**Kick-off: open battery rack for uninterruptible power supplies**

Our installers need a floor-standing, open, tiered rack for the batteries of a 336 V DC backup supply. It stands in a ventilated indoor room at 15 to 25 °C, and air must pass freely between the batteries. We expect to make 300 a year.

One rack holds 28 sealed lead-acid blocks, each 522 mm long, 240 mm wide, 220 mm high and 60 kg. Leave at least 10 mm between blocks and 90 mm free above them.

- Room: at most 2000 mm long and 950 mm deep. No block's top may be higher than 1550 mm, so that terminals are reached from the floor.
- Floor: four M12 anchors, set beforehand at 1660 x 780 mm centres. They may be 5 mm out across the depth.
- Strength: twice the blocks' weight without yielding, wherever the blocks stand on their tier. At normal load a tier may sag 12 mm.
- Side load: 5% of the blocks' weight, lengthwise or across. No earthquake duty.
- Blocks must not slide off any side. Whatever holds them back takes a 250 N push by hand.
- Service: blocks go in and out at the front, from a lift table, without unloading other tiers. Any member that blocks stand on can be replaced while the rack stays anchored.
- Earthing: at most 0.1 ohm from any main member to an earth point. The installer's M8 lug must fit at either end of the rack.
- Leave M6 fixing points at the head and foot of each corner for later covers or a neighbouring rack.

Two people build the rack on site with hand tools. Nothing they carry may weigh more than 25 kg.

The maker is a sheet-metal and welding shop. It won't build press tools for this product.

## Design

## Fitting 28 blocks between floor and reach

Three tiers need ten blocks in a row: 10 x 240 plus nine gaps of 10 is 2490 mm, over the 2000 allowed. Two rows deep need 1044 mm, over the 950. Five tiers at a pitch of about 350 put the highest block's top near 1690 mm, above the 1550 limit. Four tiers of seven fit, in a row 1740 mm long.

The pitch is block, free space and bearer: 220 + 125 + 40 = 385 mm. The crossmembers lie lower than the bearers, and the outer blocks reach 20 mm under them. That leaves 95 mm there; a pitch of 360 mm would leave 70. The lowest blocks stand 70 mm above the floor, and the highest block's top is at 1445 mm.

A tier carries 7 x 60 = 420 kg, or 4120 N. The anchors' spacing sets the stance: 1800 mm over the end frames and 825 mm over the uprights. That is deeper than the blocks need, so a block can move 123 mm from centre before a rail stops it. Such off-centre positions govern the strength.

## Two ladders and loose lengths

A rack welded in one piece is too heavy to carry. Bolting every joint leaves many joints to square on site. I weld the two end frames, about 19 kg each, and bolt the long members between them.

Each frame has two uprights, four crossmembers and four end guards. The welded corners resist sway across the rack. The uprights are 50 x 45 x 2.5 mm channels in S235, open toward each other. Closed tube would be stiffer, but a channel's holes and notches are all cut in one flat blank, and its inside takes the earth stud. The cross tubes sit in notches 10 mm deep and are welded round them.

## What the blocks stand on

A sheet shelf would block the air from below and still need beams. Two bearers at ±205 mm would put 80% of a tier on one of them when the blocks stand against a rail. In the chosen tube that sags 12.1 mm, and the block's case has nothing under its middle. A third bearer on the centre line cuts the worst share to 123/205 = 60%, or 2470 N.

The bearer is a 50 x 40 x 2 mm tube. Between the crossmembers' bearing edges, 1708 mm apart, the moment is 2470 x 1.708 / 8 = 527 N m. Divided by 4190 mm³ this is 126 N/mm², with a sag of 9.1 mm. A tube only 30 mm high would sag 18 mm. At twice the load the stress is 252 N/mm², beyond S235, so the bearers are S355.

The crossmembers are 50 x 30 x 2.5 mm S235 tube. Their worst case comes when the blocks have just left an outer bearer and 60% of the load is on the middle one: 304 N m if the ends were free. The welded uprights give at least half the restraint of fixed ends. That leaves 219 N m, or 64 N/mm² over 3430 mm³.

## Holding bearers down from behind

A screw from below, through the crossmember, would clamp a bearer's end that has to turn. At normal load the end turns 1° about the crossmember's edge, 21 mm away, and would lift 0.36 mm at the screw, so the walls there would yield. The base crossmember also lies on the floor, so no key gets under it. Legs would give access but raise every tier and every lift.

Instead a cleat stands behind each end of every bearer, with an M8 bolt from the rear into a rivet nut. The bolt is 15 mm from the edge, and its 10 mm hole leaves it 1 mm of play all round. Twice the load lifts the end 15 x 0.034 = 0.5 mm, within that play, so the bearer rests on the crossmember and the cleat carries no weight.

## Rails that restrain and brace

A rail runs along the front and rear of each tier, with its top 15 mm above the bearers. A 250 N push at mid-length gives 250 x 1.75 / 4 = 109 N m. A rail is no step, but someone will climb it, and 800 N on its middle gives 350 N m. A 28 x 30 x 2 mm channel would come to about 225 N/mm² before twisting is counted. The rails are therefore 30 x 30 x 3 mm tube of 2340 mm³: 150 N/mm² under a climber and 47 under the push.

The rails also stop lengthwise sway. Diagonals would be stiffer but would cross the openings through which blocks are loaded and inspected. Each rail end therefore has two bolts, 60 mm apart. A side load of 5% is 206 N a tier. Acting at the blocks' mid-heights, it makes 624 N m about the floor. Over 16 rail ends that is 39 N m each, or 0.65 kN a bolt. At 40 mm apart it would be 0.98 kN. I estimate that friction holds about 1.2 kN when freshly tightened. The holes are 9 mm, so that the shanks soon stop a joint that slips.

A front rail comes off for loading. M8 in a 2.5 mm wall would have two turns of thread. Rivet nuts give 8 mm, and the bolts are worked from outside.

End guards of 40 x 10 x 1.5 mm tube close the short sides. At 250 N they reach 110 N/mm² with free ends.

## Shapes for saw, laser and brake

At 300 racks a year without press tools, tube is sawn square and plate is laser-cut. Crossmembers and guards share one length, 755 mm, and one saw stop. Uprights are laser-cut and folded with straight bends of 2 mm inside radius. Feet, rail plates and cleats come from one 3 mm sheet.

Powder coat goes on after welding. The bearers' ends are capped, so each has two drain holes below. The rails drain through their open ends, and the crossmembers and guards through theirs into the uprights.

## An earth path through a painted rack

Coated joints don't conduct reliably. The seats of the rail and cleat bolts and the rivet nuts' holes are masked. Serrated flange bolts bite the bare seats. Each frame has an M8 stud inside one upright, 250 mm above the floor, for the installer's lug.

Bolts, washers, rivet nuts and studs are bought. Six M6 rivet nuts in each upright are the spare fixing points.

## Building it around its anchors

The frames are welded in jigs and coated, and then the rivet nuts are set. On site both frames go onto the anchors, with nuts finger tight. The rails of the upper three tiers are bolted on loosely. The bearers pass lengthwise through an end frame, between crossmember and guard, and are fixed loosely. The rack is squared and tightened, then the anchors. The two lowest rails go on last because they cover the anchors. All bolts are tightened again after loading.

## Checked against the brief

- **Capacity and gaps:** met. The bearers are 1776 mm long and allow gaps of up to 16 mm. Air also rises through the 155 mm between bearers.
- **90 mm above blocks:** met. There is 125 mm under the unloaded bearers and 95 mm under the crossmembers, of which sag takes about 10 mm and 1 mm.
- **Size:** met, at 1801 mm long and 850 mm deep over the bolt heads, with the highest block's top at 1445 mm.
- **Anchors:** met across the depth, where the slots allow 10 mm either way and 5 is asked. Along the rack they allow only 1 mm, and the brief gives no tolerance. The buyer has yet to state one; if it is more than 1 mm, the slots must be widened.
- **Twice the load:** met in bending, by calculation, in the bearers (252 of 355 N/mm²), crossmembers (128 of 235, with half-fixed ends) and uprights (about 202 of 235, with the crossmembers' ends taken as fixed). At the cleats a bearer's end lifts 0.5 mm, within the bolt's play. The welds are to be tested.
- **Sag:** met: 9.1 mm in a bearer at worst, plus about 1 mm in the crossmembers.
- **Side load:** to be tested. Across the rack it rests on the frames' welds. Lengthwise, as the rail joints bed in, friction may fall to about 0.9 kN a bolt. The load is 0.65 kN; with the bolts 40 mm apart it would be 0.98. A joint that slips can turn 1.0° before its shanks bear, and the rack then leans. If the test shows this, the joints need closer-fitting holes or bolts farther apart before release.
- **Blocks held on every side:** met, by the rails' 15 mm lip and the end guards.
- **Hand push:** met, 47 N/mm² in the rails and 110 in the guards. A rail is no step, but 800 N on its middle, from someone who climbs it, brings it to 150 N/mm² of 235.
- **Front loading:** open for the lowest tier, whose blocks stand 70 mm above the floor: the buyer must say how low the lift table goes. If it stays higher, the rack needs legs, for which the 1550 mm limit leaves 105 mm. Met for the other tiers, with limits. An outer block must be shifted inward past the upright. A block pushed more than 81 mm back leaves the front bearer and must be lifted at its front edge to come out.
- **Replacing a bearer:** met with that tier unloaded. No free floor is needed at the ends: with the front rail off, a bearer lifted over its neighbours and turned 22° takes 1776 cos 22° + 50 sin 22° = 1665 mm and comes out between the uprights, 1700 mm apart.
- **Earthing:** a stud at each end; the resistance is to be tested.
- **M6 points:** met, 24 in all.
- **Carried mass:** met, about 19 kg.

design.py (build123d, millimetres) builds the pieces and their assembly, and ends with product, the parts list, where each made piece names the folder of its shop programs. Its other words: bodies: what moves as one, the first standing still; joins: how the copies of a body hold; joints: a tree, each at 0 in the pose drawn; stops: copies that meet at the end of a range; cables: drawn only; order: each copy with the way it comes from, and how far; show: about six seconds of the product at work; carries: the load of its use; yearly: how many are made in a year; spec: the ratings, loads, sizes and flows of such a product; tools: tool points with their payload.

FILE: design.py
"""Open four-tier battery rack: two welded end frames, tied by twelve bolted bearers and eight bolted rails."""

from build123d import *


# Rack
LENGTH = 1800
DEPTH = 825  # over the uprights
HEIGHT = 1330
TIERS = 4
TIER_PITCH = 385  # leaves 95 between the outer blocks and the crossmembers above them
TIER_LOAD_KG = 420  # seven blocks of 12 V 200 Ah
TIER_LOAD_N = TIER_LOAD_KG * 9.81
BLOCK_L = 522  # across the bearers
HAND_N = 250  # a push or pull on any member
BEND_R = 2  # inside, for the folded uprights

# Feet: tabs beside the uprights, slotted for M12 floor anchors
FOOT_T = 3
FOOT_L = 35
FOOT_R = 2
ANCHOR_SLOT_L = 32
ANCHOR_SLOT_W = 14  # ISO 273 asks 13.5; the rest is for the coat
ANCHOR_OFFSET = 20  # from the upright's inner flange

# Uprights: folded channels, web to the front or rear, open toward each other
UPRIGHT_W = 50
UPRIGHT_D = 45
UPRIGHT_T = 2.5
LET_IN_GAP = 0.5  # a side, for the cap that is let into the channel
LET_IN_STEP = UPRIGHT_T + LET_IN_GAP
LET_IN_W = UPRIGHT_W - 2 * LET_IN_STEP
UPRIGHT_CAP_D = UPRIGHT_D - UPRIGHT_T
NOTCH_D = 10  # the cross tubes' ends lie flush in notches of the flanges and are welded round them
NOTCH_GAP = 0.25  # above and below the tube

SPARE_END = 18  # from each end of the upright
SPARE_WEB_PITCH = 115
SPARE_FLANGE_PITCH = 40
SPARE_WEB_Z = (SPARE_END, SPARE_END + SPARE_WEB_PITCH, HEIGHT - SPARE_END)
SPARE_FLANGE_Z = (SPARE_END, SPARE_END + SPARE_FLANGE_PITCH, HEIGHT - SPARE_END)

# Crossmembers: rectangular tube, sawn square, without holes; the lowest lies on the floor
CROSS_H = 30
CROSS_T = 2.5
CROSS_R = 4
CROSS_L = DEPTH - 2 * (UPRIGHT_D - NOTCH_D)

# End guards: flat tube as long as the crossmembers, flush with the frame's outer face
GUARD_H = 40
GUARD_D = 10
GUARD_T = 1.5
GUARD_R = 3
CAP_NOTCH_W = GUARD_D - LET_IN_STEP  # the highest guard's end is welded into the upright's cap
CAP_NOTCH_L = NOTCH_D + LET_IN_GAP
GUARD_TOP = HEIGHT - CROSS_H - (TIERS - 1) * TIER_PITCH  # above the crossmember; the highest closes the frame

# Bearers: rectangular tube with capped ends, each held and earthed by a bolt through a cleat
BEARERS = 3  # a tier
BEARER_PITCH = 205
BEARER_W = 50
BEARER_H = 40
BEARER_T = 2
BEARER_R = 4  # a sliding block rides up over it
BEARER_INSET = 12  # from the frame's outer face
BEARER_CAP_T = 2
BEARER_L = LENGTH - 2 * (BEARER_INSET + BEARER_CAP_T)
DRAIN_D = 7  # vents and drains the tube
DRAIN_INSET = 60  # from the tube's end
BEARER_LIFT = 30  # carried at this height, it passes between crossmember and end guard

# Cleats: upright on the crossmembers, behind the bearers, which are bolted to them from the rear
CLEAT_W = 30
CLEAT_H = 32
CLEAT_T = 3
CLEAT_R = 5
CLEAT_HOLE_D = 10  # ISO 273 coarse: takes up the span, and lets the bearer lie on the crossmember

# Rails: square tube, for someone who climbs them, with a flared plate lapped over each end
RAIL_H = 30
RAIL_D = 30
RAIL_T = 3
RAIL_R = 6
RAIL_RISE = 40  # its middle above the crossmember
RAIL_GAP = 2  # to each upright
RAIL_L = LENGTH - 2 * (UPRIGHT_W + RAIL_GAP)
RAILS = 2 * TIERS
RAIL_BOLTS = 4  # a rail
PLATE_T = 3
PLATE_H = 80
PLATE_HEEL = 19  # from the bolts to the square end
PLATE_R = 1.5  # at the heel
PLATE_SHOULDER = UPRIGHT_W / 2  # from the bolts to where the taper begins
PLATE_TAPER = 32
PLATE_NOSE = PLATE_SHOULDER + PLATE_TAPER
BOLT_PITCH = 60
BOLT_HOLE_D = 9  # ISO 273 medium: the shanks stop a joint that slips; the welding jig pins these holes, which set the span
RAIL_PULL = 2 * RAIL_D  # an unbolted front rail is drawn so far forward, clear of the uprights

# M8 hardware: DIN 6921 serrated flange bolt, ISO 4032 nut, ISO 7089 and DIN 127 B washers
M8 = 8
M8_PITCH = 1.25
M8_FLATS = 13
M8_CHAMFER = 0.6
HEX_BLANK_D = 15.4
HEX_CHAMFER = 1.5
BOLT_L = 20
BOLT_HEAD_H = 8.1  # with its flange
FLANGE_D, FLANGE_EDGE, FLANGE_RISE = 18, 1.2, 1.1
SERRATIONS, SERRATION_L, SERRATION_W, SERRATION_DEPTH = 18, 3, 0.6, 0.3
NUT_H = 6.8
WASHER_ID, WASHER_OD, WASHER_T = 8.4, 16, 1.6
SPRING_ID, SPRING_OD, SPRING_T, SPRING_SPLIT = 8.8, 14.8, 2, 0.5

# Rivet nuts as set: the neck is folded to a collar behind the wall
RIVET_COLLAR_T = 1.8
RAIL_NUT = {"thread": M8, "pitch": M8_PITCH, "style": "flat", "head": 16, "head_t": 1.5, "wall": UPRIGHT_T,
            "hole": 11, "neck": 9, "collar": 14.8, "length": 13, "threaded": 8}
SPARE_NUT = {"thread": 6, "pitch": 1, "style": "reduced", "head": 9.9, "head_t": 0.6, "wall": UPRIGHT_T,
             "hole": 9, "neck": 7.2, "collar": 12.2, "length": 11.2, "threaded": 6.5}
CLEAT_NUT = {**RAIL_NUT, "wall": BEARER_T}  # in a bearer's rear wall

# Earth stud, ISO 13918 PT M8, for a lug with a hole of 8.4 between its plain washers: inside one upright of each frame
EARTH_Z = 250
STUD_L = 25
STUD_FLANGE_D = 9
STUD_FLANGE_T = 1
STUD_NECK_D = 7.2
STUD_NECK_L = 2
SEAT_ID, SEAT_OD, SEAT_T = 10.5, 20, 2  # ISO 7089 M10: clears the stud's flange and covers the upright's bare seat

# Places
SPAN = LENGTH - UPRIGHT_W  # between the frames' middles, where the rails are bolted
TIER_Z = [CROSS_H + tier * TIER_PITCH for tier in range(TIERS)]  # tops of the crossmembers
CROSS_Z = [z - CROSS_H / 2 for z in TIER_Z]
GUARD_Z = [z + GUARD_TOP - GUARD_H / 2 for z in TIER_Z]
RAIL_Z = [z + RAIL_RISE for z in TIER_Z]
BOLT_Z = [z + side * BOLT_PITCH / 2 for z in RAIL_Z for side in (-1, 1)]
BEARER_Y = [(k - (BEARERS - 1) / 2) * BEARER_PITCH for k in range(BEARERS)]
DRAIN_X = [side * (BEARER_L / 2 - DRAIN_INSET) for side in (-1, 1)]
CLEAT_X = [side * (LENGTH / 2 - UPRIGHT_W + CROSS_R + CLEAT_W / 2) for side in (-1, 1)]  # at the inner edge, about which a loaded bearer's end turns
CLEAT_Y = BEARER_W / 2 + CLEAT_NUT["head_t"]  # from the bearer's middle: the cleats bear on the rivet nuts' heads
CLEAT_BOLT_Z = BEARER_H / 2  # above the crossmember
RAIL_Y = DEPTH / 2 + RAIL_NUT["head_t"]  # the plates sit on the rivet nuts' heads

# Shares of a tier's load: centred blocks load its bearers equally; against a rail they stand on the middle one and an outer one
OFF_CENTRE = RAIL_Y - RAIL_D - BLOCK_L / 2
OUTER_SHARE = OFF_CENTRE / BEARER_PITCH
WORST_SHARES = (OUTER_SHARE, 1 - OUTER_SHARE, OUTER_SHARE)

ON_EDGE = (Align.CENTER, Align.MIN)
ON_FACE = (Align.CENTER, Align.CENTER, Align.MIN)
UNDER_FACE = (Align.CENTER, Align.CENTER, Align.MAX)


def channel_section(width, depth, wall):
    """The web's outer face on the x axis, flanges toward +y."""
    with BuildSketch() as section:
        RectangleRounded(width, 2 * depth, BEND_R + wall, align=ON_EDGE)
        with Locations((0, wall)):
            RectangleRounded(width - 2 * wall, 2 * depth, BEND_R, align=ON_EDGE, mode=Mode.SUBTRACT)
        Rectangle(2 * width, depth, align=ON_EDGE, mode=Mode.INTERSECT)
    return section.sketch


def tube_section(width, height, wall, radius):
    """A rectangular tube that lies on the x axis."""
    with BuildSketch() as section:
        with Locations((0, height / 2)):
            RectangleRounded(width, height, radius)
            RectangleRounded(width - 2 * wall, height - 2 * wall, radius - wall, mode=Mode.SUBTRACT)
    return section.sketch


def make_left_upright():
    """Left as one faces its web. Origin: the middle of the web's outer face, at the lower end."""
    with BuildPart() as upright:
        extrude(channel_section(UPRIGHT_W, UPRIGHT_D, UPRIGHT_T), amount=HEIGHT)
        with BuildSketch(Plane.XZ):
            with Locations([(0, z) for z in BOLT_Z]):
                Circle(RAIL_NUT["hole"] / 2)
            with Locations([(0, z) for z in SPARE_WEB_Z]):
                Circle(SPARE_NUT["hole"] / 2)
        extrude(amount=-UPRIGHT_T, mode=Mode.SUBTRACT)
        with BuildSketch(Plane.YZ.offset(-UPRIGHT_W / 2)):
            with Locations([(UPRIGHT_D / 2, z) for z in SPARE_FLANGE_Z]):
                Circle(SPARE_NUT["hole"] / 2)
            with Locations([(UPRIGHT_D, z) for z in GUARD_Z]):
                Rectangle(2 * NOTCH_D, GUARD_H + 2 * NOTCH_GAP)
        extrude(amount=UPRIGHT_T, mode=Mode.SUBTRACT)
        with BuildSketch(Plane.YZ):
            with Locations([(UPRIGHT_D, z) for z in CROSS_Z]):
                Rectangle(2 * NOTCH_D, CROSS_H + 2 * NOTCH_GAP)
        extrude(amount=UPRIGHT_W / 2, both=True, mode=Mode.SUBTRACT)
    return upright.part


def make_right_upright():
    left = make_left_upright()
    with BuildPart() as upright:
        mirror(left, about=Plane.YZ)
    return upright.part


def make_upright_cap():
    """Let into the channel's top, and turned over for a right upright. Origin: at half its thickness."""
    with BuildPart() as cap:
        with BuildSketch() as outline:
            Rectangle(LET_IN_W, UPRIGHT_CAP_D, align=ON_EDGE)
            fillet(outline.vertices().group_by(Axis.Y)[0], BEND_R)
            with Locations((-LET_IN_W / 2, UPRIGHT_CAP_D)):
                Rectangle(CAP_NOTCH_W, CAP_NOTCH_L, align=(Align.MIN, Align.MAX), mode=Mode.SUBTRACT)
        extrude(amount=UPRIGHT_T / 2, both=True)
    return cap.part


def make_foot():
    """Origin: on the floor, in the middle of the edge that meets the upright; the tab points to +x."""
    with BuildPart() as foot:
        with BuildSketch() as outline:
            Rectangle(FOOT_L, UPRIGHT_D, align=(Align.MIN, Align.CENTER))
            fillet(outline.vertices().group_by(Axis.X)[-1], FOOT_R)
            with Locations((ANCHOR_OFFSET, 0)):
                SlotOverall(ANCHOR_SLOT_L, ANCHOR_SLOT_W, rotation=90, mode=Mode.SUBTRACT)
        extrude(amount=FOOT_T)
    return foot.part


def make_crossmember():
    """Along y; its open ends drain into the uprights. Origin: the middle of the underside."""
    with BuildPart() as crossmember:
        extrude(Plane.XZ * tube_section(UPRIGHT_W, CROSS_H, CROSS_T, CROSS_R), amount=CROSS_L / 2, both=True)
    return crossmember.part


def make_end_guard():
    """Along x, outer face on z = 0; its open ends drain into the uprights."""
    with BuildPart() as guard:
        extrude(Plane.YZ * tube_section(GUARD_H, GUARD_D, GUARD_T, GUARD_R), amount=CROSS_L / 2, both=True)
    return guard.part


def make_rail():
    """Along x, outer face on z = 0; it drains through its open ends."""
    with BuildPart() as rail:
        extrude(Plane.YZ * tube_section(RAIL_H, RAIL_D, RAIL_T, RAIL_R), amount=RAIL_L / 2, both=True)
    return rail.part


def make_rail_plate():
    """Origin: between the bolts, on the face toward the upright; the nose points to +x."""
    half = [(-PLATE_HEEL, -PLATE_H / 2), (PLATE_SHOULDER, -PLATE_H / 2), (PLATE_NOSE, -RAIL_H / 2)]
    with BuildPart() as plate:
        with BuildSketch() as outline:
            Polygon(*half, *[(x, -y) for x, y in reversed(half)], align=None)
            fillet(outline.vertices().group_by(Axis.X)[0], PLATE_R)
            with GridLocations(0, BOLT_PITCH, 1, 2):
                Circle(BOLT_HOLE_D / 2, mode=Mode.SUBTRACT)
        extrude(amount=PLATE_T)
    return plate.part


def make_bearer():
    """Along x, with its drains. Origin: the middle of the underside.

    Its rivet nuts are in the rear wall, where a spanner reaches the bolts while the rack stands.
    """
    with BuildPart() as bearer:
        extrude(Plane.YZ * tube_section(BEARER_W, BEARER_H, BEARER_T, BEARER_R), amount=BEARER_L / 2, both=True)
        with Locations([Location((x, 0, 0), (180, 0, 0)) for x in DRAIN_X]):
            Hole(DRAIN_D / 2, depth=BEARER_H / 2)
        with Locations([Location((x, BEARER_W / 2, CLEAT_BOLT_Z), (-90, 0, 0)) for x in CLEAT_X]):
            Hole(CLEAT_NUT["hole"] / 2, depth=BEARER_W / 2)
    return bearer.part


def make_cleat():
    """Origin: in the middle of the edge that is welded, on the face toward the bearer; y is its height."""
    with BuildPart() as cleat:
        with BuildSketch() as outline:
            Rectangle(CLEAT_W, CLEAT_H, align=ON_EDGE)
            fillet(outline.vertices().group_by(Axis.Y)[-1], CLEAT_R)
            with Locations((0, CLEAT_BOLT_Z)):
                Circle(CLEAT_HOLE_D / 2, mode=Mode.SUBTRACT)
        extrude(amount=CLEAT_T)
    return cleat.part


def make_bearer_cap():
    """Covers the tube's end; x is its height."""
    with BuildPart() as cap:
        with BuildSketch():
            RectangleRounded(BEARER_H, BEARER_W, BEARER_R)
        extrude(amount=BEARER_CAP_T)
    return cap.part


def rivet_nut(size):
    """The wall's face lies on z = 0; the body has swollen to fill its hole. Its knurl is left off"""
    with BuildPart() as nut:
        with Locations((0, 0, -size["wall"])):
            Cylinder(size["collar"] / 2, RIVET_COLLAR_T, align=UNDER_FACE)
        fillet(nut.edges().filter_by(GeomType.CIRCLE), RIVET_COLLAR_T / 3)
        Cylinder(size["hole"] / 2, size["length"], align=UNDER_FACE)
        Cylinder(size["head"] / 2, size["head_t"], align=ON_FACE)
        with Locations((0, 0, size["head_t"])):
            CounterBoreHole(size["thread"] / 2, size["neck"] / 2, size["head_t"] + size["length"] - size["threaded"])
    return nut.part


def make_rail_rivet_nut():
    return rivet_nut(RAIL_NUT)


def make_spare_rivet_nut():
    return rivet_nut(SPARE_NUT)


def make_cleat_rivet_nut():
    return rivet_nut(CLEAT_NUT)


def hexagon(height):
    """An M8 hexagon on z = 0, its corners chamfered at both faces."""
    with BuildPart() as blank:
        Cylinder(HEX_BLANK_D / 2, height, align=ON_FACE)
        chamfer(blank.edges().filter_by(GeomType.CIRCLE), HEX_CHAMFER)
        with BuildSketch():
            RegularPolygon(M8_FLATS / 2, 6, major_radius=False)
        extrude(amount=height, mode=Mode.INTERSECT)
    return blank.part


def flange_bolt():
    """The teeth under its flange bite the bare seat: they lock the bolt and make the earth contact."""
    head = hexagon(BOLT_HEAD_H)
    with BuildPart() as bolt:
        add(head)
        Cylinder(FLANGE_D / 2, FLANGE_EDGE, align=ON_FACE)
        with Locations((0, 0, FLANGE_EDGE)):
            Cone(FLANGE_D / 2, HEX_BLANK_D / 2 - HEX_CHAMFER, FLANGE_RISE, align=ON_FACE)
        with PolarLocations(FLANGE_D / 2, SERRATIONS):
            Box(2 * SERRATION_L, SERRATION_W, 2 * SERRATION_DEPTH, mode=Mode.SUBTRACT)
        Cylinder(M8 / 2, BOLT_L, align=UNDER_FACE)
        chamfer(bolt.faces().sort_by(Axis.Z)[0].edges(), M8_CHAMFER)
    return bolt.part


def make_rail_bolt():
    return flange_bolt()


def make_cleat_bolt():
    return flange_bolt()


def make_earth_nut():
    blank = hexagon(NUT_H)
    with BuildPart() as nut:
        add(blank)
        Hole(M8 / 2)
    return nut.part


def make_plain_washer():
    with BuildPart() as washer:
        Cylinder(WASHER_OD / 2, WASHER_T, align=ON_FACE)
        Hole(WASHER_ID / 2)
    return washer.part


def make_seat_washer():
    with BuildPart() as washer:
        Cylinder(SEAT_OD / 2, SEAT_T, align=ON_FACE)
        Hole(SEAT_ID / 2)
    return washer.part


def make_spring_washer():
    """Pressed flat."""
    with BuildPart() as washer:
        Cylinder(SPRING_OD / 2, SPRING_T, align=ON_FACE)
        Hole(SPRING_ID / 2)
        with Locations((SPRING_OD / 2, 0, SPRING_T / 2)):
            Box(SPRING_OD / 2, SPRING_SPLIT, 4 * SPRING_T, rotation=(30, 0, 0), mode=Mode.SUBTRACT)
    return washer.part


def make_earth_stud():
    with BuildPart() as stud:
        Cylinder(STUD_FLANGE_D / 2, STUD_FLANGE_T, align=ON_FACE)
        Cylinder(STUD_NECK_D / 2, STUD_NECK_L, align=ON_FACE)
        with Locations((0, 0, STUD_NECK_L)):
            Cylinder(M8 / 2, STUD_L - STUD_NECK_L, align=ON_FACE)
        chamfer(stud.faces().sort_by(Axis.Z)[-1].edges(), M8_CHAMFER)
    return stud.part


if __name__ == "__main__":
    left_upright, right_upright, upright_cap, foot = make_left_upright(), make_right_upright(), make_upright_cap(), make_foot()
    crossmember, end_guard, rail, rail_plate = make_crossmember(), make_end_guard(), make_rail(), make_rail_plate()
    bearer, bearer_cap = make_bearer(), make_bearer_cap()
    cleat, cleat_rivet_nut, cleat_bolt = make_cleat(), make_cleat_rivet_nut(), make_cleat_bolt()
    rail_rivet_nut, spare_rivet_nut, rail_bolt = make_rail_rivet_nut(), make_spare_rivet_nut(), make_rail_bolt()
    plain_washer, spring_washer = make_plain_washer(), make_spring_washer()
    earth_stud, seat_washer, earth_nut = make_earth_stud(), make_seat_washer(), make_earth_nut()

    # Half a turn takes the left frame to the right, a front rail to the rear, and one end of a rail or bearer to the other.
    # The frames differ only in their cleats, which all stand behind the bearers.
    turns = [Rot(0, 0, 0), Rot(0, 0, 180)]
    frames = [turn * Pos(-SPAN / 2, 0, 0) for turn in turns]
    posts = [frame * turn * Pos(0, -DEPTH / 2, 0) for frame in frames for turn in turns]
    hands = [-1, 1, -1, 1]  # the side of each post that faces out of the rack
    rail_nuts = [post * Pos(0, 0, z) * Rot(90, 0, 0) for post in posts for z in BOLT_Z]
    spare_nuts = [post * place for post, hand in zip(posts, hands) for place in (
        *[Pos(0, 0, z) * Rot(90, 0, 0) for z in SPARE_WEB_Z],
        *[Pos(hand * UPRIGHT_W / 2, UPRIGHT_D / 2, z) * Rot(0, hand * 90, 0) for z in SPARE_FLANGE_Z])]
    studs = [post * Pos(0, UPRIGHT_T, EARTH_Z) * Rot(-90, 0, 0) for post in posts[::2]]
    rails = [turn * Pos(0, -RAIL_Y, z) * Rot(90, 0, 0) for z in RAIL_Z for turn in turns]
    plates = [place * turn * Pos(-SPAN / 2, 0, 0) for place in rails for turn in turns]
    seats = [plate * Pos(0, side * BOLT_PITCH / 2, PLATE_T) for plate in plates for side in (-1, 1)]
    bearers = [Pos(0, y, z) for z in TIER_Z for y in BEARER_Y]
    cleats = [place * Location((x, CLEAT_Y, 0), (90, 180, 0)) for place in bearers for x in CLEAT_X]
    lug_washers = [stud * Pos(0, 0, SEAT_T + k * WASHER_T) for stud in studs for k in (0, 1)]

    assembly = Compound(children=[
        *[post * left_upright for post in posts[::2]],  # Left upright
        *[post * right_upright for post in posts[1::2]],  # Right upright
        *[post * Pos(0, UPRIGHT_T, HEIGHT - UPRIGHT_T / 2) * Rot(0, 180 if hand > 0 else 0, 0) * upright_cap for post, hand in zip(posts, hands)],  # Upright cap
        *[frame * Pos(UPRIGHT_W / 2, side * (DEPTH - UPRIGHT_D) / 2, 0) * foot for frame in frames for side in (-1, 1)],  # Foot
        *[frame * Pos(0, 0, z - CROSS_H) * crossmember for frame in frames for z in TIER_Z],  # Crossmember
        *[place * cleat for place in cleats],  # Cleat
        *[frame * Location((-UPRIGHT_W / 2, 0, z), (0, 90, 90)) * end_guard for frame in frames for z in GUARD_Z],  # End guard
        *[place * Rot(180, 0, 0) * rail for place in rails],  # Rail
        *[place * rail_plate for place in plates],  # Rail plate
        *[place * bearer for place in bearers],  # Bearer
        *[place * turn * Location((-BEARER_L / 2, 0, BEARER_H / 2), (0, -90, 0)) * bearer_cap for place in bearers for turn in turns],  # Bearer cap
        *[place * Pos(0, CLEAT_BOLT_Z, -CLEAT_NUT["head_t"]) * cleat_rivet_nut for place in cleats],  # Cleat rivet nut
        *[place * rail_rivet_nut for place in rail_nuts],  # Rail rivet nut
        *[place * spare_rivet_nut for place in spare_nuts],  # Spare rivet nut
        *[place * plain_washer for place in lug_washers],  # Plain washer
        *[seat * rail_bolt for seat in seats],  # Rail bolt
        *[place * Pos(0, CLEAT_BOLT_Z, CLEAT_T) * cleat_bolt for place in cleats],  # Cleat bolt
        *[stud * earth_stud for stud in studs],  # Earth stud
        *[stud * seat_washer for stud in studs],  # Seat washer
        *[stud * Pos(0, 0, SEAT_T + 2 * WASHER_T) * spring_washer for stud in studs],  # Spring washer
        *[stud * Pos(0, 0, SEAT_T + 2 * WASHER_T + SPRING_T) * earth_nut for stud in studs],  # Earth nut
    ])


SPARE_NUTS = len(SPARE_WEB_Z)  # a face of an upright
UP, DOWN, FORWARD, REARWARD = [0, 0, 1], [0, 0, -1], [0, -1, 0], [0, 1, 0]


def copies(piece, index, count):
    """The names of the copies that belong to one frame, post, rail or bearer, which has count of them."""
    return [f"{piece}-{index * count + k + 1}" for k in range(count)]


def put(names, way, travel=60):
    return {"put": [names] if isinstance(names, str) else names, "from": way, "travel": travel}


def uprights(frame):
    return [f"Left upright-{frame + 1}", f"Right upright-{frame + 1}"]


def crossmembers(frame):
    return copies("Crossmember", frame, TIERS)


def frame_cleats(frame):
    return [copies("Cleat", k, 2)[frame] for k in range(TIERS * BEARERS)]


def bearer_name(index):
    return f"Bearer-{index + 1}"


def frame_joins(frame):
    """MIG butt welds round the notches and caps, ground flush; fillets on the feet, and of 2.5 on both faces of the cleats.

    The earth stud is welded by capacitor discharge; the rivet nuts are set after coating, in bare holes.
    Weld beads are left off
    """
    joins = [[f"Earth stud-{frame + 1}", uprights(frame)[0], "weld"]]
    joins += [[name, crossmembers(frame)[k // BEARERS], "weld"] for k, name in enumerate(frame_cleats(frame))]
    for post, upright in enumerate(uprights(frame), 2 * frame):
        welded = [*crossmembers(frame), *copies("End guard", frame, TIERS), f"Upright cap-{post + 1}", f"Foot-{post + 1}"]
        nuts = copies("Rail rivet nut", post, len(BOLT_Z)) + copies("Spare rivet nut", post, 2 * SPARE_NUTS)
        joins += [[name, upright, "weld"] for name in welded]
        joins.append([f"Upright cap-{post + 1}", copies("End guard", frame, TIERS)[-1], "weld"])
        joins += [[name, upright, "crimp"] for name in nuts]  # pulled up until head and collar grip the wall
    return joins


def frame_group(frame):
    sign = (1, -1)[frame]
    across, back, out, inside = [0, sign, 0], [0, -sign, 0], [-sign, 0, 0], [sign, 0, 0]
    first, second = uprights(frame)
    steps = [
        {"put": [first]},
        put(crossmembers(frame), across),
        put(frame_cleats(frame), UP),
        put(copies("End guard", frame, TIERS), across),
        put(second, across),
        put(copies("Upright cap", frame, 2), UP),
        put(copies("Foot", frame, 2), inside),
        put(f"Earth stud-{frame + 1}", across),
    ]
    for post, way in enumerate((back, across), 2 * frame):
        steps.append(put(copies("Rail rivet nut", post, len(BOLT_Z)) + copies("Spare rivet nut", 2 * post, SPARE_NUTS), way))
        steps.append(put(copies("Spare rivet nut", 2 * post + 1, SPARE_NUTS), out))
    terminal = [f"Seat washer-{frame + 1}", *copies("Plain washer", frame, 2), f"Spring washer-{frame + 1}", f"Earth nut-{frame + 1}"]
    steps += [put(name, across) for name in terminal]  # 10 N m, once the installer's lug is on
    return {"group": f"end frame {frame + 1}", "steps": steps}


def rail_steps(index):
    out = [0, (-1, 1)[index % 2], 0]
    return [
        {"group": f"rail {index + 1}", "steps": [{"put": [f"Rail-{index + 1}"]}, put(copies("Rail plate", index, 2), out)]},
        put(f"@rail {index + 1}", out),
        put(copies("Rail bolt", index, RAIL_BOLTS), out),  # tightened to 17 N m once the rack is square, and again when it is loaded
    ]


def bearer_steps(index):
    """The bearer is capped, coated and given its nuts; it goes in through the left frame of the standing rack.

    It is bolted to its cleats: class 8.8, 17 N m once the rack is square, and again when it is loaded.
    """
    nuts, bolts = [put(copies(piece, index, 2), REARWARD) for piece in ("Cleat rivet nut", "Cleat bolt")]
    left_cap, right_cap = copies("Bearer cap", index, 2)
    steps = [{"put": [bearer_name(index)]}, put(left_cap, [-1, 0, 0]), put(right_cap, [1, 0, 0]), nuts]
    return [
        {"group": f"bearer {index + 1}", "steps": steps},
        {"put": [f"@bearer {index + 1}"], "path": [[0, 0, BEARER_LIFT], [-LENGTH, 0, 0]]},
        bolts,
    ]


def rail_bodies(index):
    """A front rail, and each of its bolts."""
    bolts = copies("Rail bolt", index, RAIL_BOLTS)
    return {"front rail": [f"Rail-{index + 1}", *copies("Rail plate", index, 2)], **{name: [bolt] for name, bolt in zip(BOLTS_OUT, bolts)}}


def rail_joints(index):
    z = RAIL_Z[index // 2]
    places = [[end * SPAN / 2, -RAIL_Y, z - end * side * BOLT_PITCH / 2] for end in (-1, 1) for side in (-1, 1)]
    return [
        {"name": "front rail", "type": "slide", "on": "frame", "moves": "front rail", "at": [0, -RAIL_Y, z], "axis": FORWARD,
         "range": [0, RAIL_PULL], "after": BOLTS_OUT, "comes_out": True},
        *[{"name": name, "type": "screw", "on": "frame", "moves": name, "at": at, "axis": FORWARD, "pitch": M8_PITCH,
           "range": [0, BOLTS_OUT[name]], "comes_out": True} for name, at in zip(BOLTS_OUT, places)],
    ]


all_bearers = range(TIERS * BEARERS)
TOP_FRONT_RAIL = RAILS - 2
# A bolt is free after about eight turns; the rest of its range carries it out of the rail's way
BOLTS_OUT = {f"bolt {k + 1}": 360 * (BOLT_L + RAIL_PULL) / M8_PITCH for k in range(RAIL_BOLTS)}
MADE = ["Left upright", "Right upright", "Upright cap", "Foot", "Crossmember", "Cleat", "End guard",
        "Rail", "Rail plate", "Bearer", "Bearer cap"]
STEEL = "mild steel S235"
BEARER_STEEL = "structural steel S355"  # for blocks that stand off centre


def bought_rivet_nut(size, finish, grams):
    thread = {"male": False, "d": size["thread"], "pitch": size["pitch"], "from": [0, 0, size["threaded"] - size["length"]], "to": [0, 0, -size["length"]]}
    return {"bought": f"blind rivet nut M{size['thread']}, {size['style']} head, sheet 0.5-3, steel", "material": "zinc steel", "finish": finish,
            "grams": grams, "set": True, "threads": [thread]}


def bought_flange_bolt():
    thread = {"male": True, "d": M8, "pitch": M8_PITCH, "from": [0, 0, -2 * M8_PITCH], "to": [0, 0, -BOLT_L]}
    return {"bought": f"serrated hex flange bolt M8 x {BOLT_L}, class 8.8, zinc plated, DIN 6921", "material": "steel, class 8.8", "finish": "zinc steel",
            "grams": 17.1, "threads": [thread]}


product = {
    "name": "Open UPS battery rack, four tiers",
    "yearly": 300,
    "pieces": {
        **{name: {"folder": name.lower().replace(" ", "_"), "material": BEARER_STEEL if name == "Bearer" else STEEL, "finish": "black paint"}
           for name in MADE},
        "Rail rivet nut": bought_rivet_nut(RAIL_NUT, "zinc steel", 6.7),
        "Spare rivet nut": bought_rivet_nut(SPARE_NUT, "yellow zinc", 3.4),
        "Cleat rivet nut": bought_rivet_nut(CLEAT_NUT, "zinc steel", 6.7),
        "Rail bolt": bought_flange_bolt(),
        "Cleat bolt": bought_flange_bolt(),
        "Plain washer": {"bought": "ISO7089 M8", "finish": "zinc steel"},
        "Seat washer": {"bought": "ISO7089 M10", "finish": "zinc steel"},
        "Spring washer": {"bought": "spring lock washer M8, DIN 127 B, 8.1 x 14.8 x 2", "material": "zinc steel", "finish": "zinc steel", "grams": 1.6},
        "Earth stud": {"bought": f"weld stud M8 x {STUD_L}, ISO 13918 PT, steel 4.8, copper plated", "material": "mild steel S235", "finish": "copper plated steel", "grams": 8.1,
                       "threads": [{"male": True, "d": M8, "pitch": M8_PITCH, "from": [0, 0, STUD_NECK_L], "to": [0, 0, STUD_L]}]},
        "Earth nut": {"bought": "ISO4032 M8", "finish": "zinc steel"},
    },
    "bodies": {"frame": uprights(0) + uprights(1), **rail_bodies(TOP_FRONT_RAIL)},
    "joins": [
        *frame_joins(0),
        *frame_joins(1),
        *[[plate, f"Rail-{k + 1}", "weld"] for k in range(RAILS) for plate in copies("Rail plate", k, 2)],  # MIG fillets behind the plate
        *[[cap, bearer_name(k), "weld"] for k in all_bearers for cap in copies("Bearer cap", k, 2)],  # MIG, ground flush
        *[[nut, bearer_name(k), "crimp"] for k in all_bearers for nut in copies("Cleat rivet nut", k, 2)],
    ],
    "joints": rail_joints(TOP_FRONT_RAIL),
    "stops": [{"joint": "front rail", "at": 0, "between": [copies("Rail plate", TOP_FRONT_RAIL, 2)[0], f"Rail rivet nut-{len(BOLT_Z)}"]}],
    "tools": [{"on": bearer_name(k), "at": [0, BEARER_Y[k % BEARERS], TIER_Z[k // BEARERS] + BEARER_H], "payload_kg": TIER_LOAD_KG / BEARERS} for k in all_bearers],
    "carries": [{"on": [bearer_name(k)], "newtons": round(TIER_LOAD_N * WORST_SHARES[k % BEARERS])} for k in all_bearers],
    # The rack has no supply and carries no working current: the blocks (336 V DC, 200 A), their links, fuse, breaker and earth lead are the installer's.
    # Earth: lug, plain washer, seat washer, upright; on to every rail and bearer, and through them to the other frame,
    # by serrated bolts and rivet nuts that are set in bare holes
    "cables": [],
    "order": [
        frame_group(0),
        frame_group(1),
        # Both frames are stood on the installer's four M12 anchors, whose nuts stay finger tight
        {"put": ["@end frame 1"]},
        put("@end frame 2", UP),
        *[step for k in range(2, RAILS) for step in rail_steps(k)],
        *[step for k in all_bearers for step in bearer_steps(k)],
        # The rack stands by itself. It is squared; its bolts are tightened, then the anchors, before the lowest rails cover them.
        *rail_steps(1),
        *rail_steps(0),
    ],
    "show": [{"move": move, "seconds": 1.5} for move in (BOLTS_OUT, {"front rail": RAIL_PULL}, {"front rail": 0}, dict.fromkeys(BOLTS_OUT, 0))],
    "spec": {
        "size": [round(LENGTH + 2 * SPARE_NUT["head_t"]), round(2 * (RAIL_Y + PLATE_T + BOLT_HEAD_H)), HEIGHT],
        "grams": 130000,
        "volts": 336,
        "amps": 200,
        "hz": 0,
        "ka": 4,
        "bil_kv": 0,  # the rack insulates nothing: the blocks' cases do
        "watts_lost": 0,
        "cooling": "AN",
        "ip": 0,
        "loads": [*[{"on": name, "newtons": round(TIER_LOAD_N / 2), "way": DOWN} for name in crossmembers(0) + crossmembers(1)],
                  {"on": f"End guard-{TIERS}", "newtons": HAND_N, "way": [1, 0, 0], "at": [-LENGTH / 2, 0, GUARD_Z[-1]]},
                  {"on": f"Rail-{RAILS - 1}", "newtons": HAND_N, "way": [0, 1, 0], "at": [0, -RAIL_Y, RAIL_Z[-1]]}],
        # With the string isolated, a tier's front rail is unbolted and its blocks are drawn out forward, the inner ones first.
        "swap": {"pull": FORWARD, "grip": f"Rail-{TOP_FRONT_RAIL + 1}", "release": copies("Rail bolt", TOP_FRONT_RAIL, RAIL_BOLTS)[0], "live": False, "tools": True},
        "mates": [*[[stud, "stud M8"] for stud in copies("Earth stud", 0, 2)], *[[foot, "floor anchor slot"] for foot in copies("Foot", 0, 4)],
                  ["Spare rivet nut-1", "M6"]],
    },
}
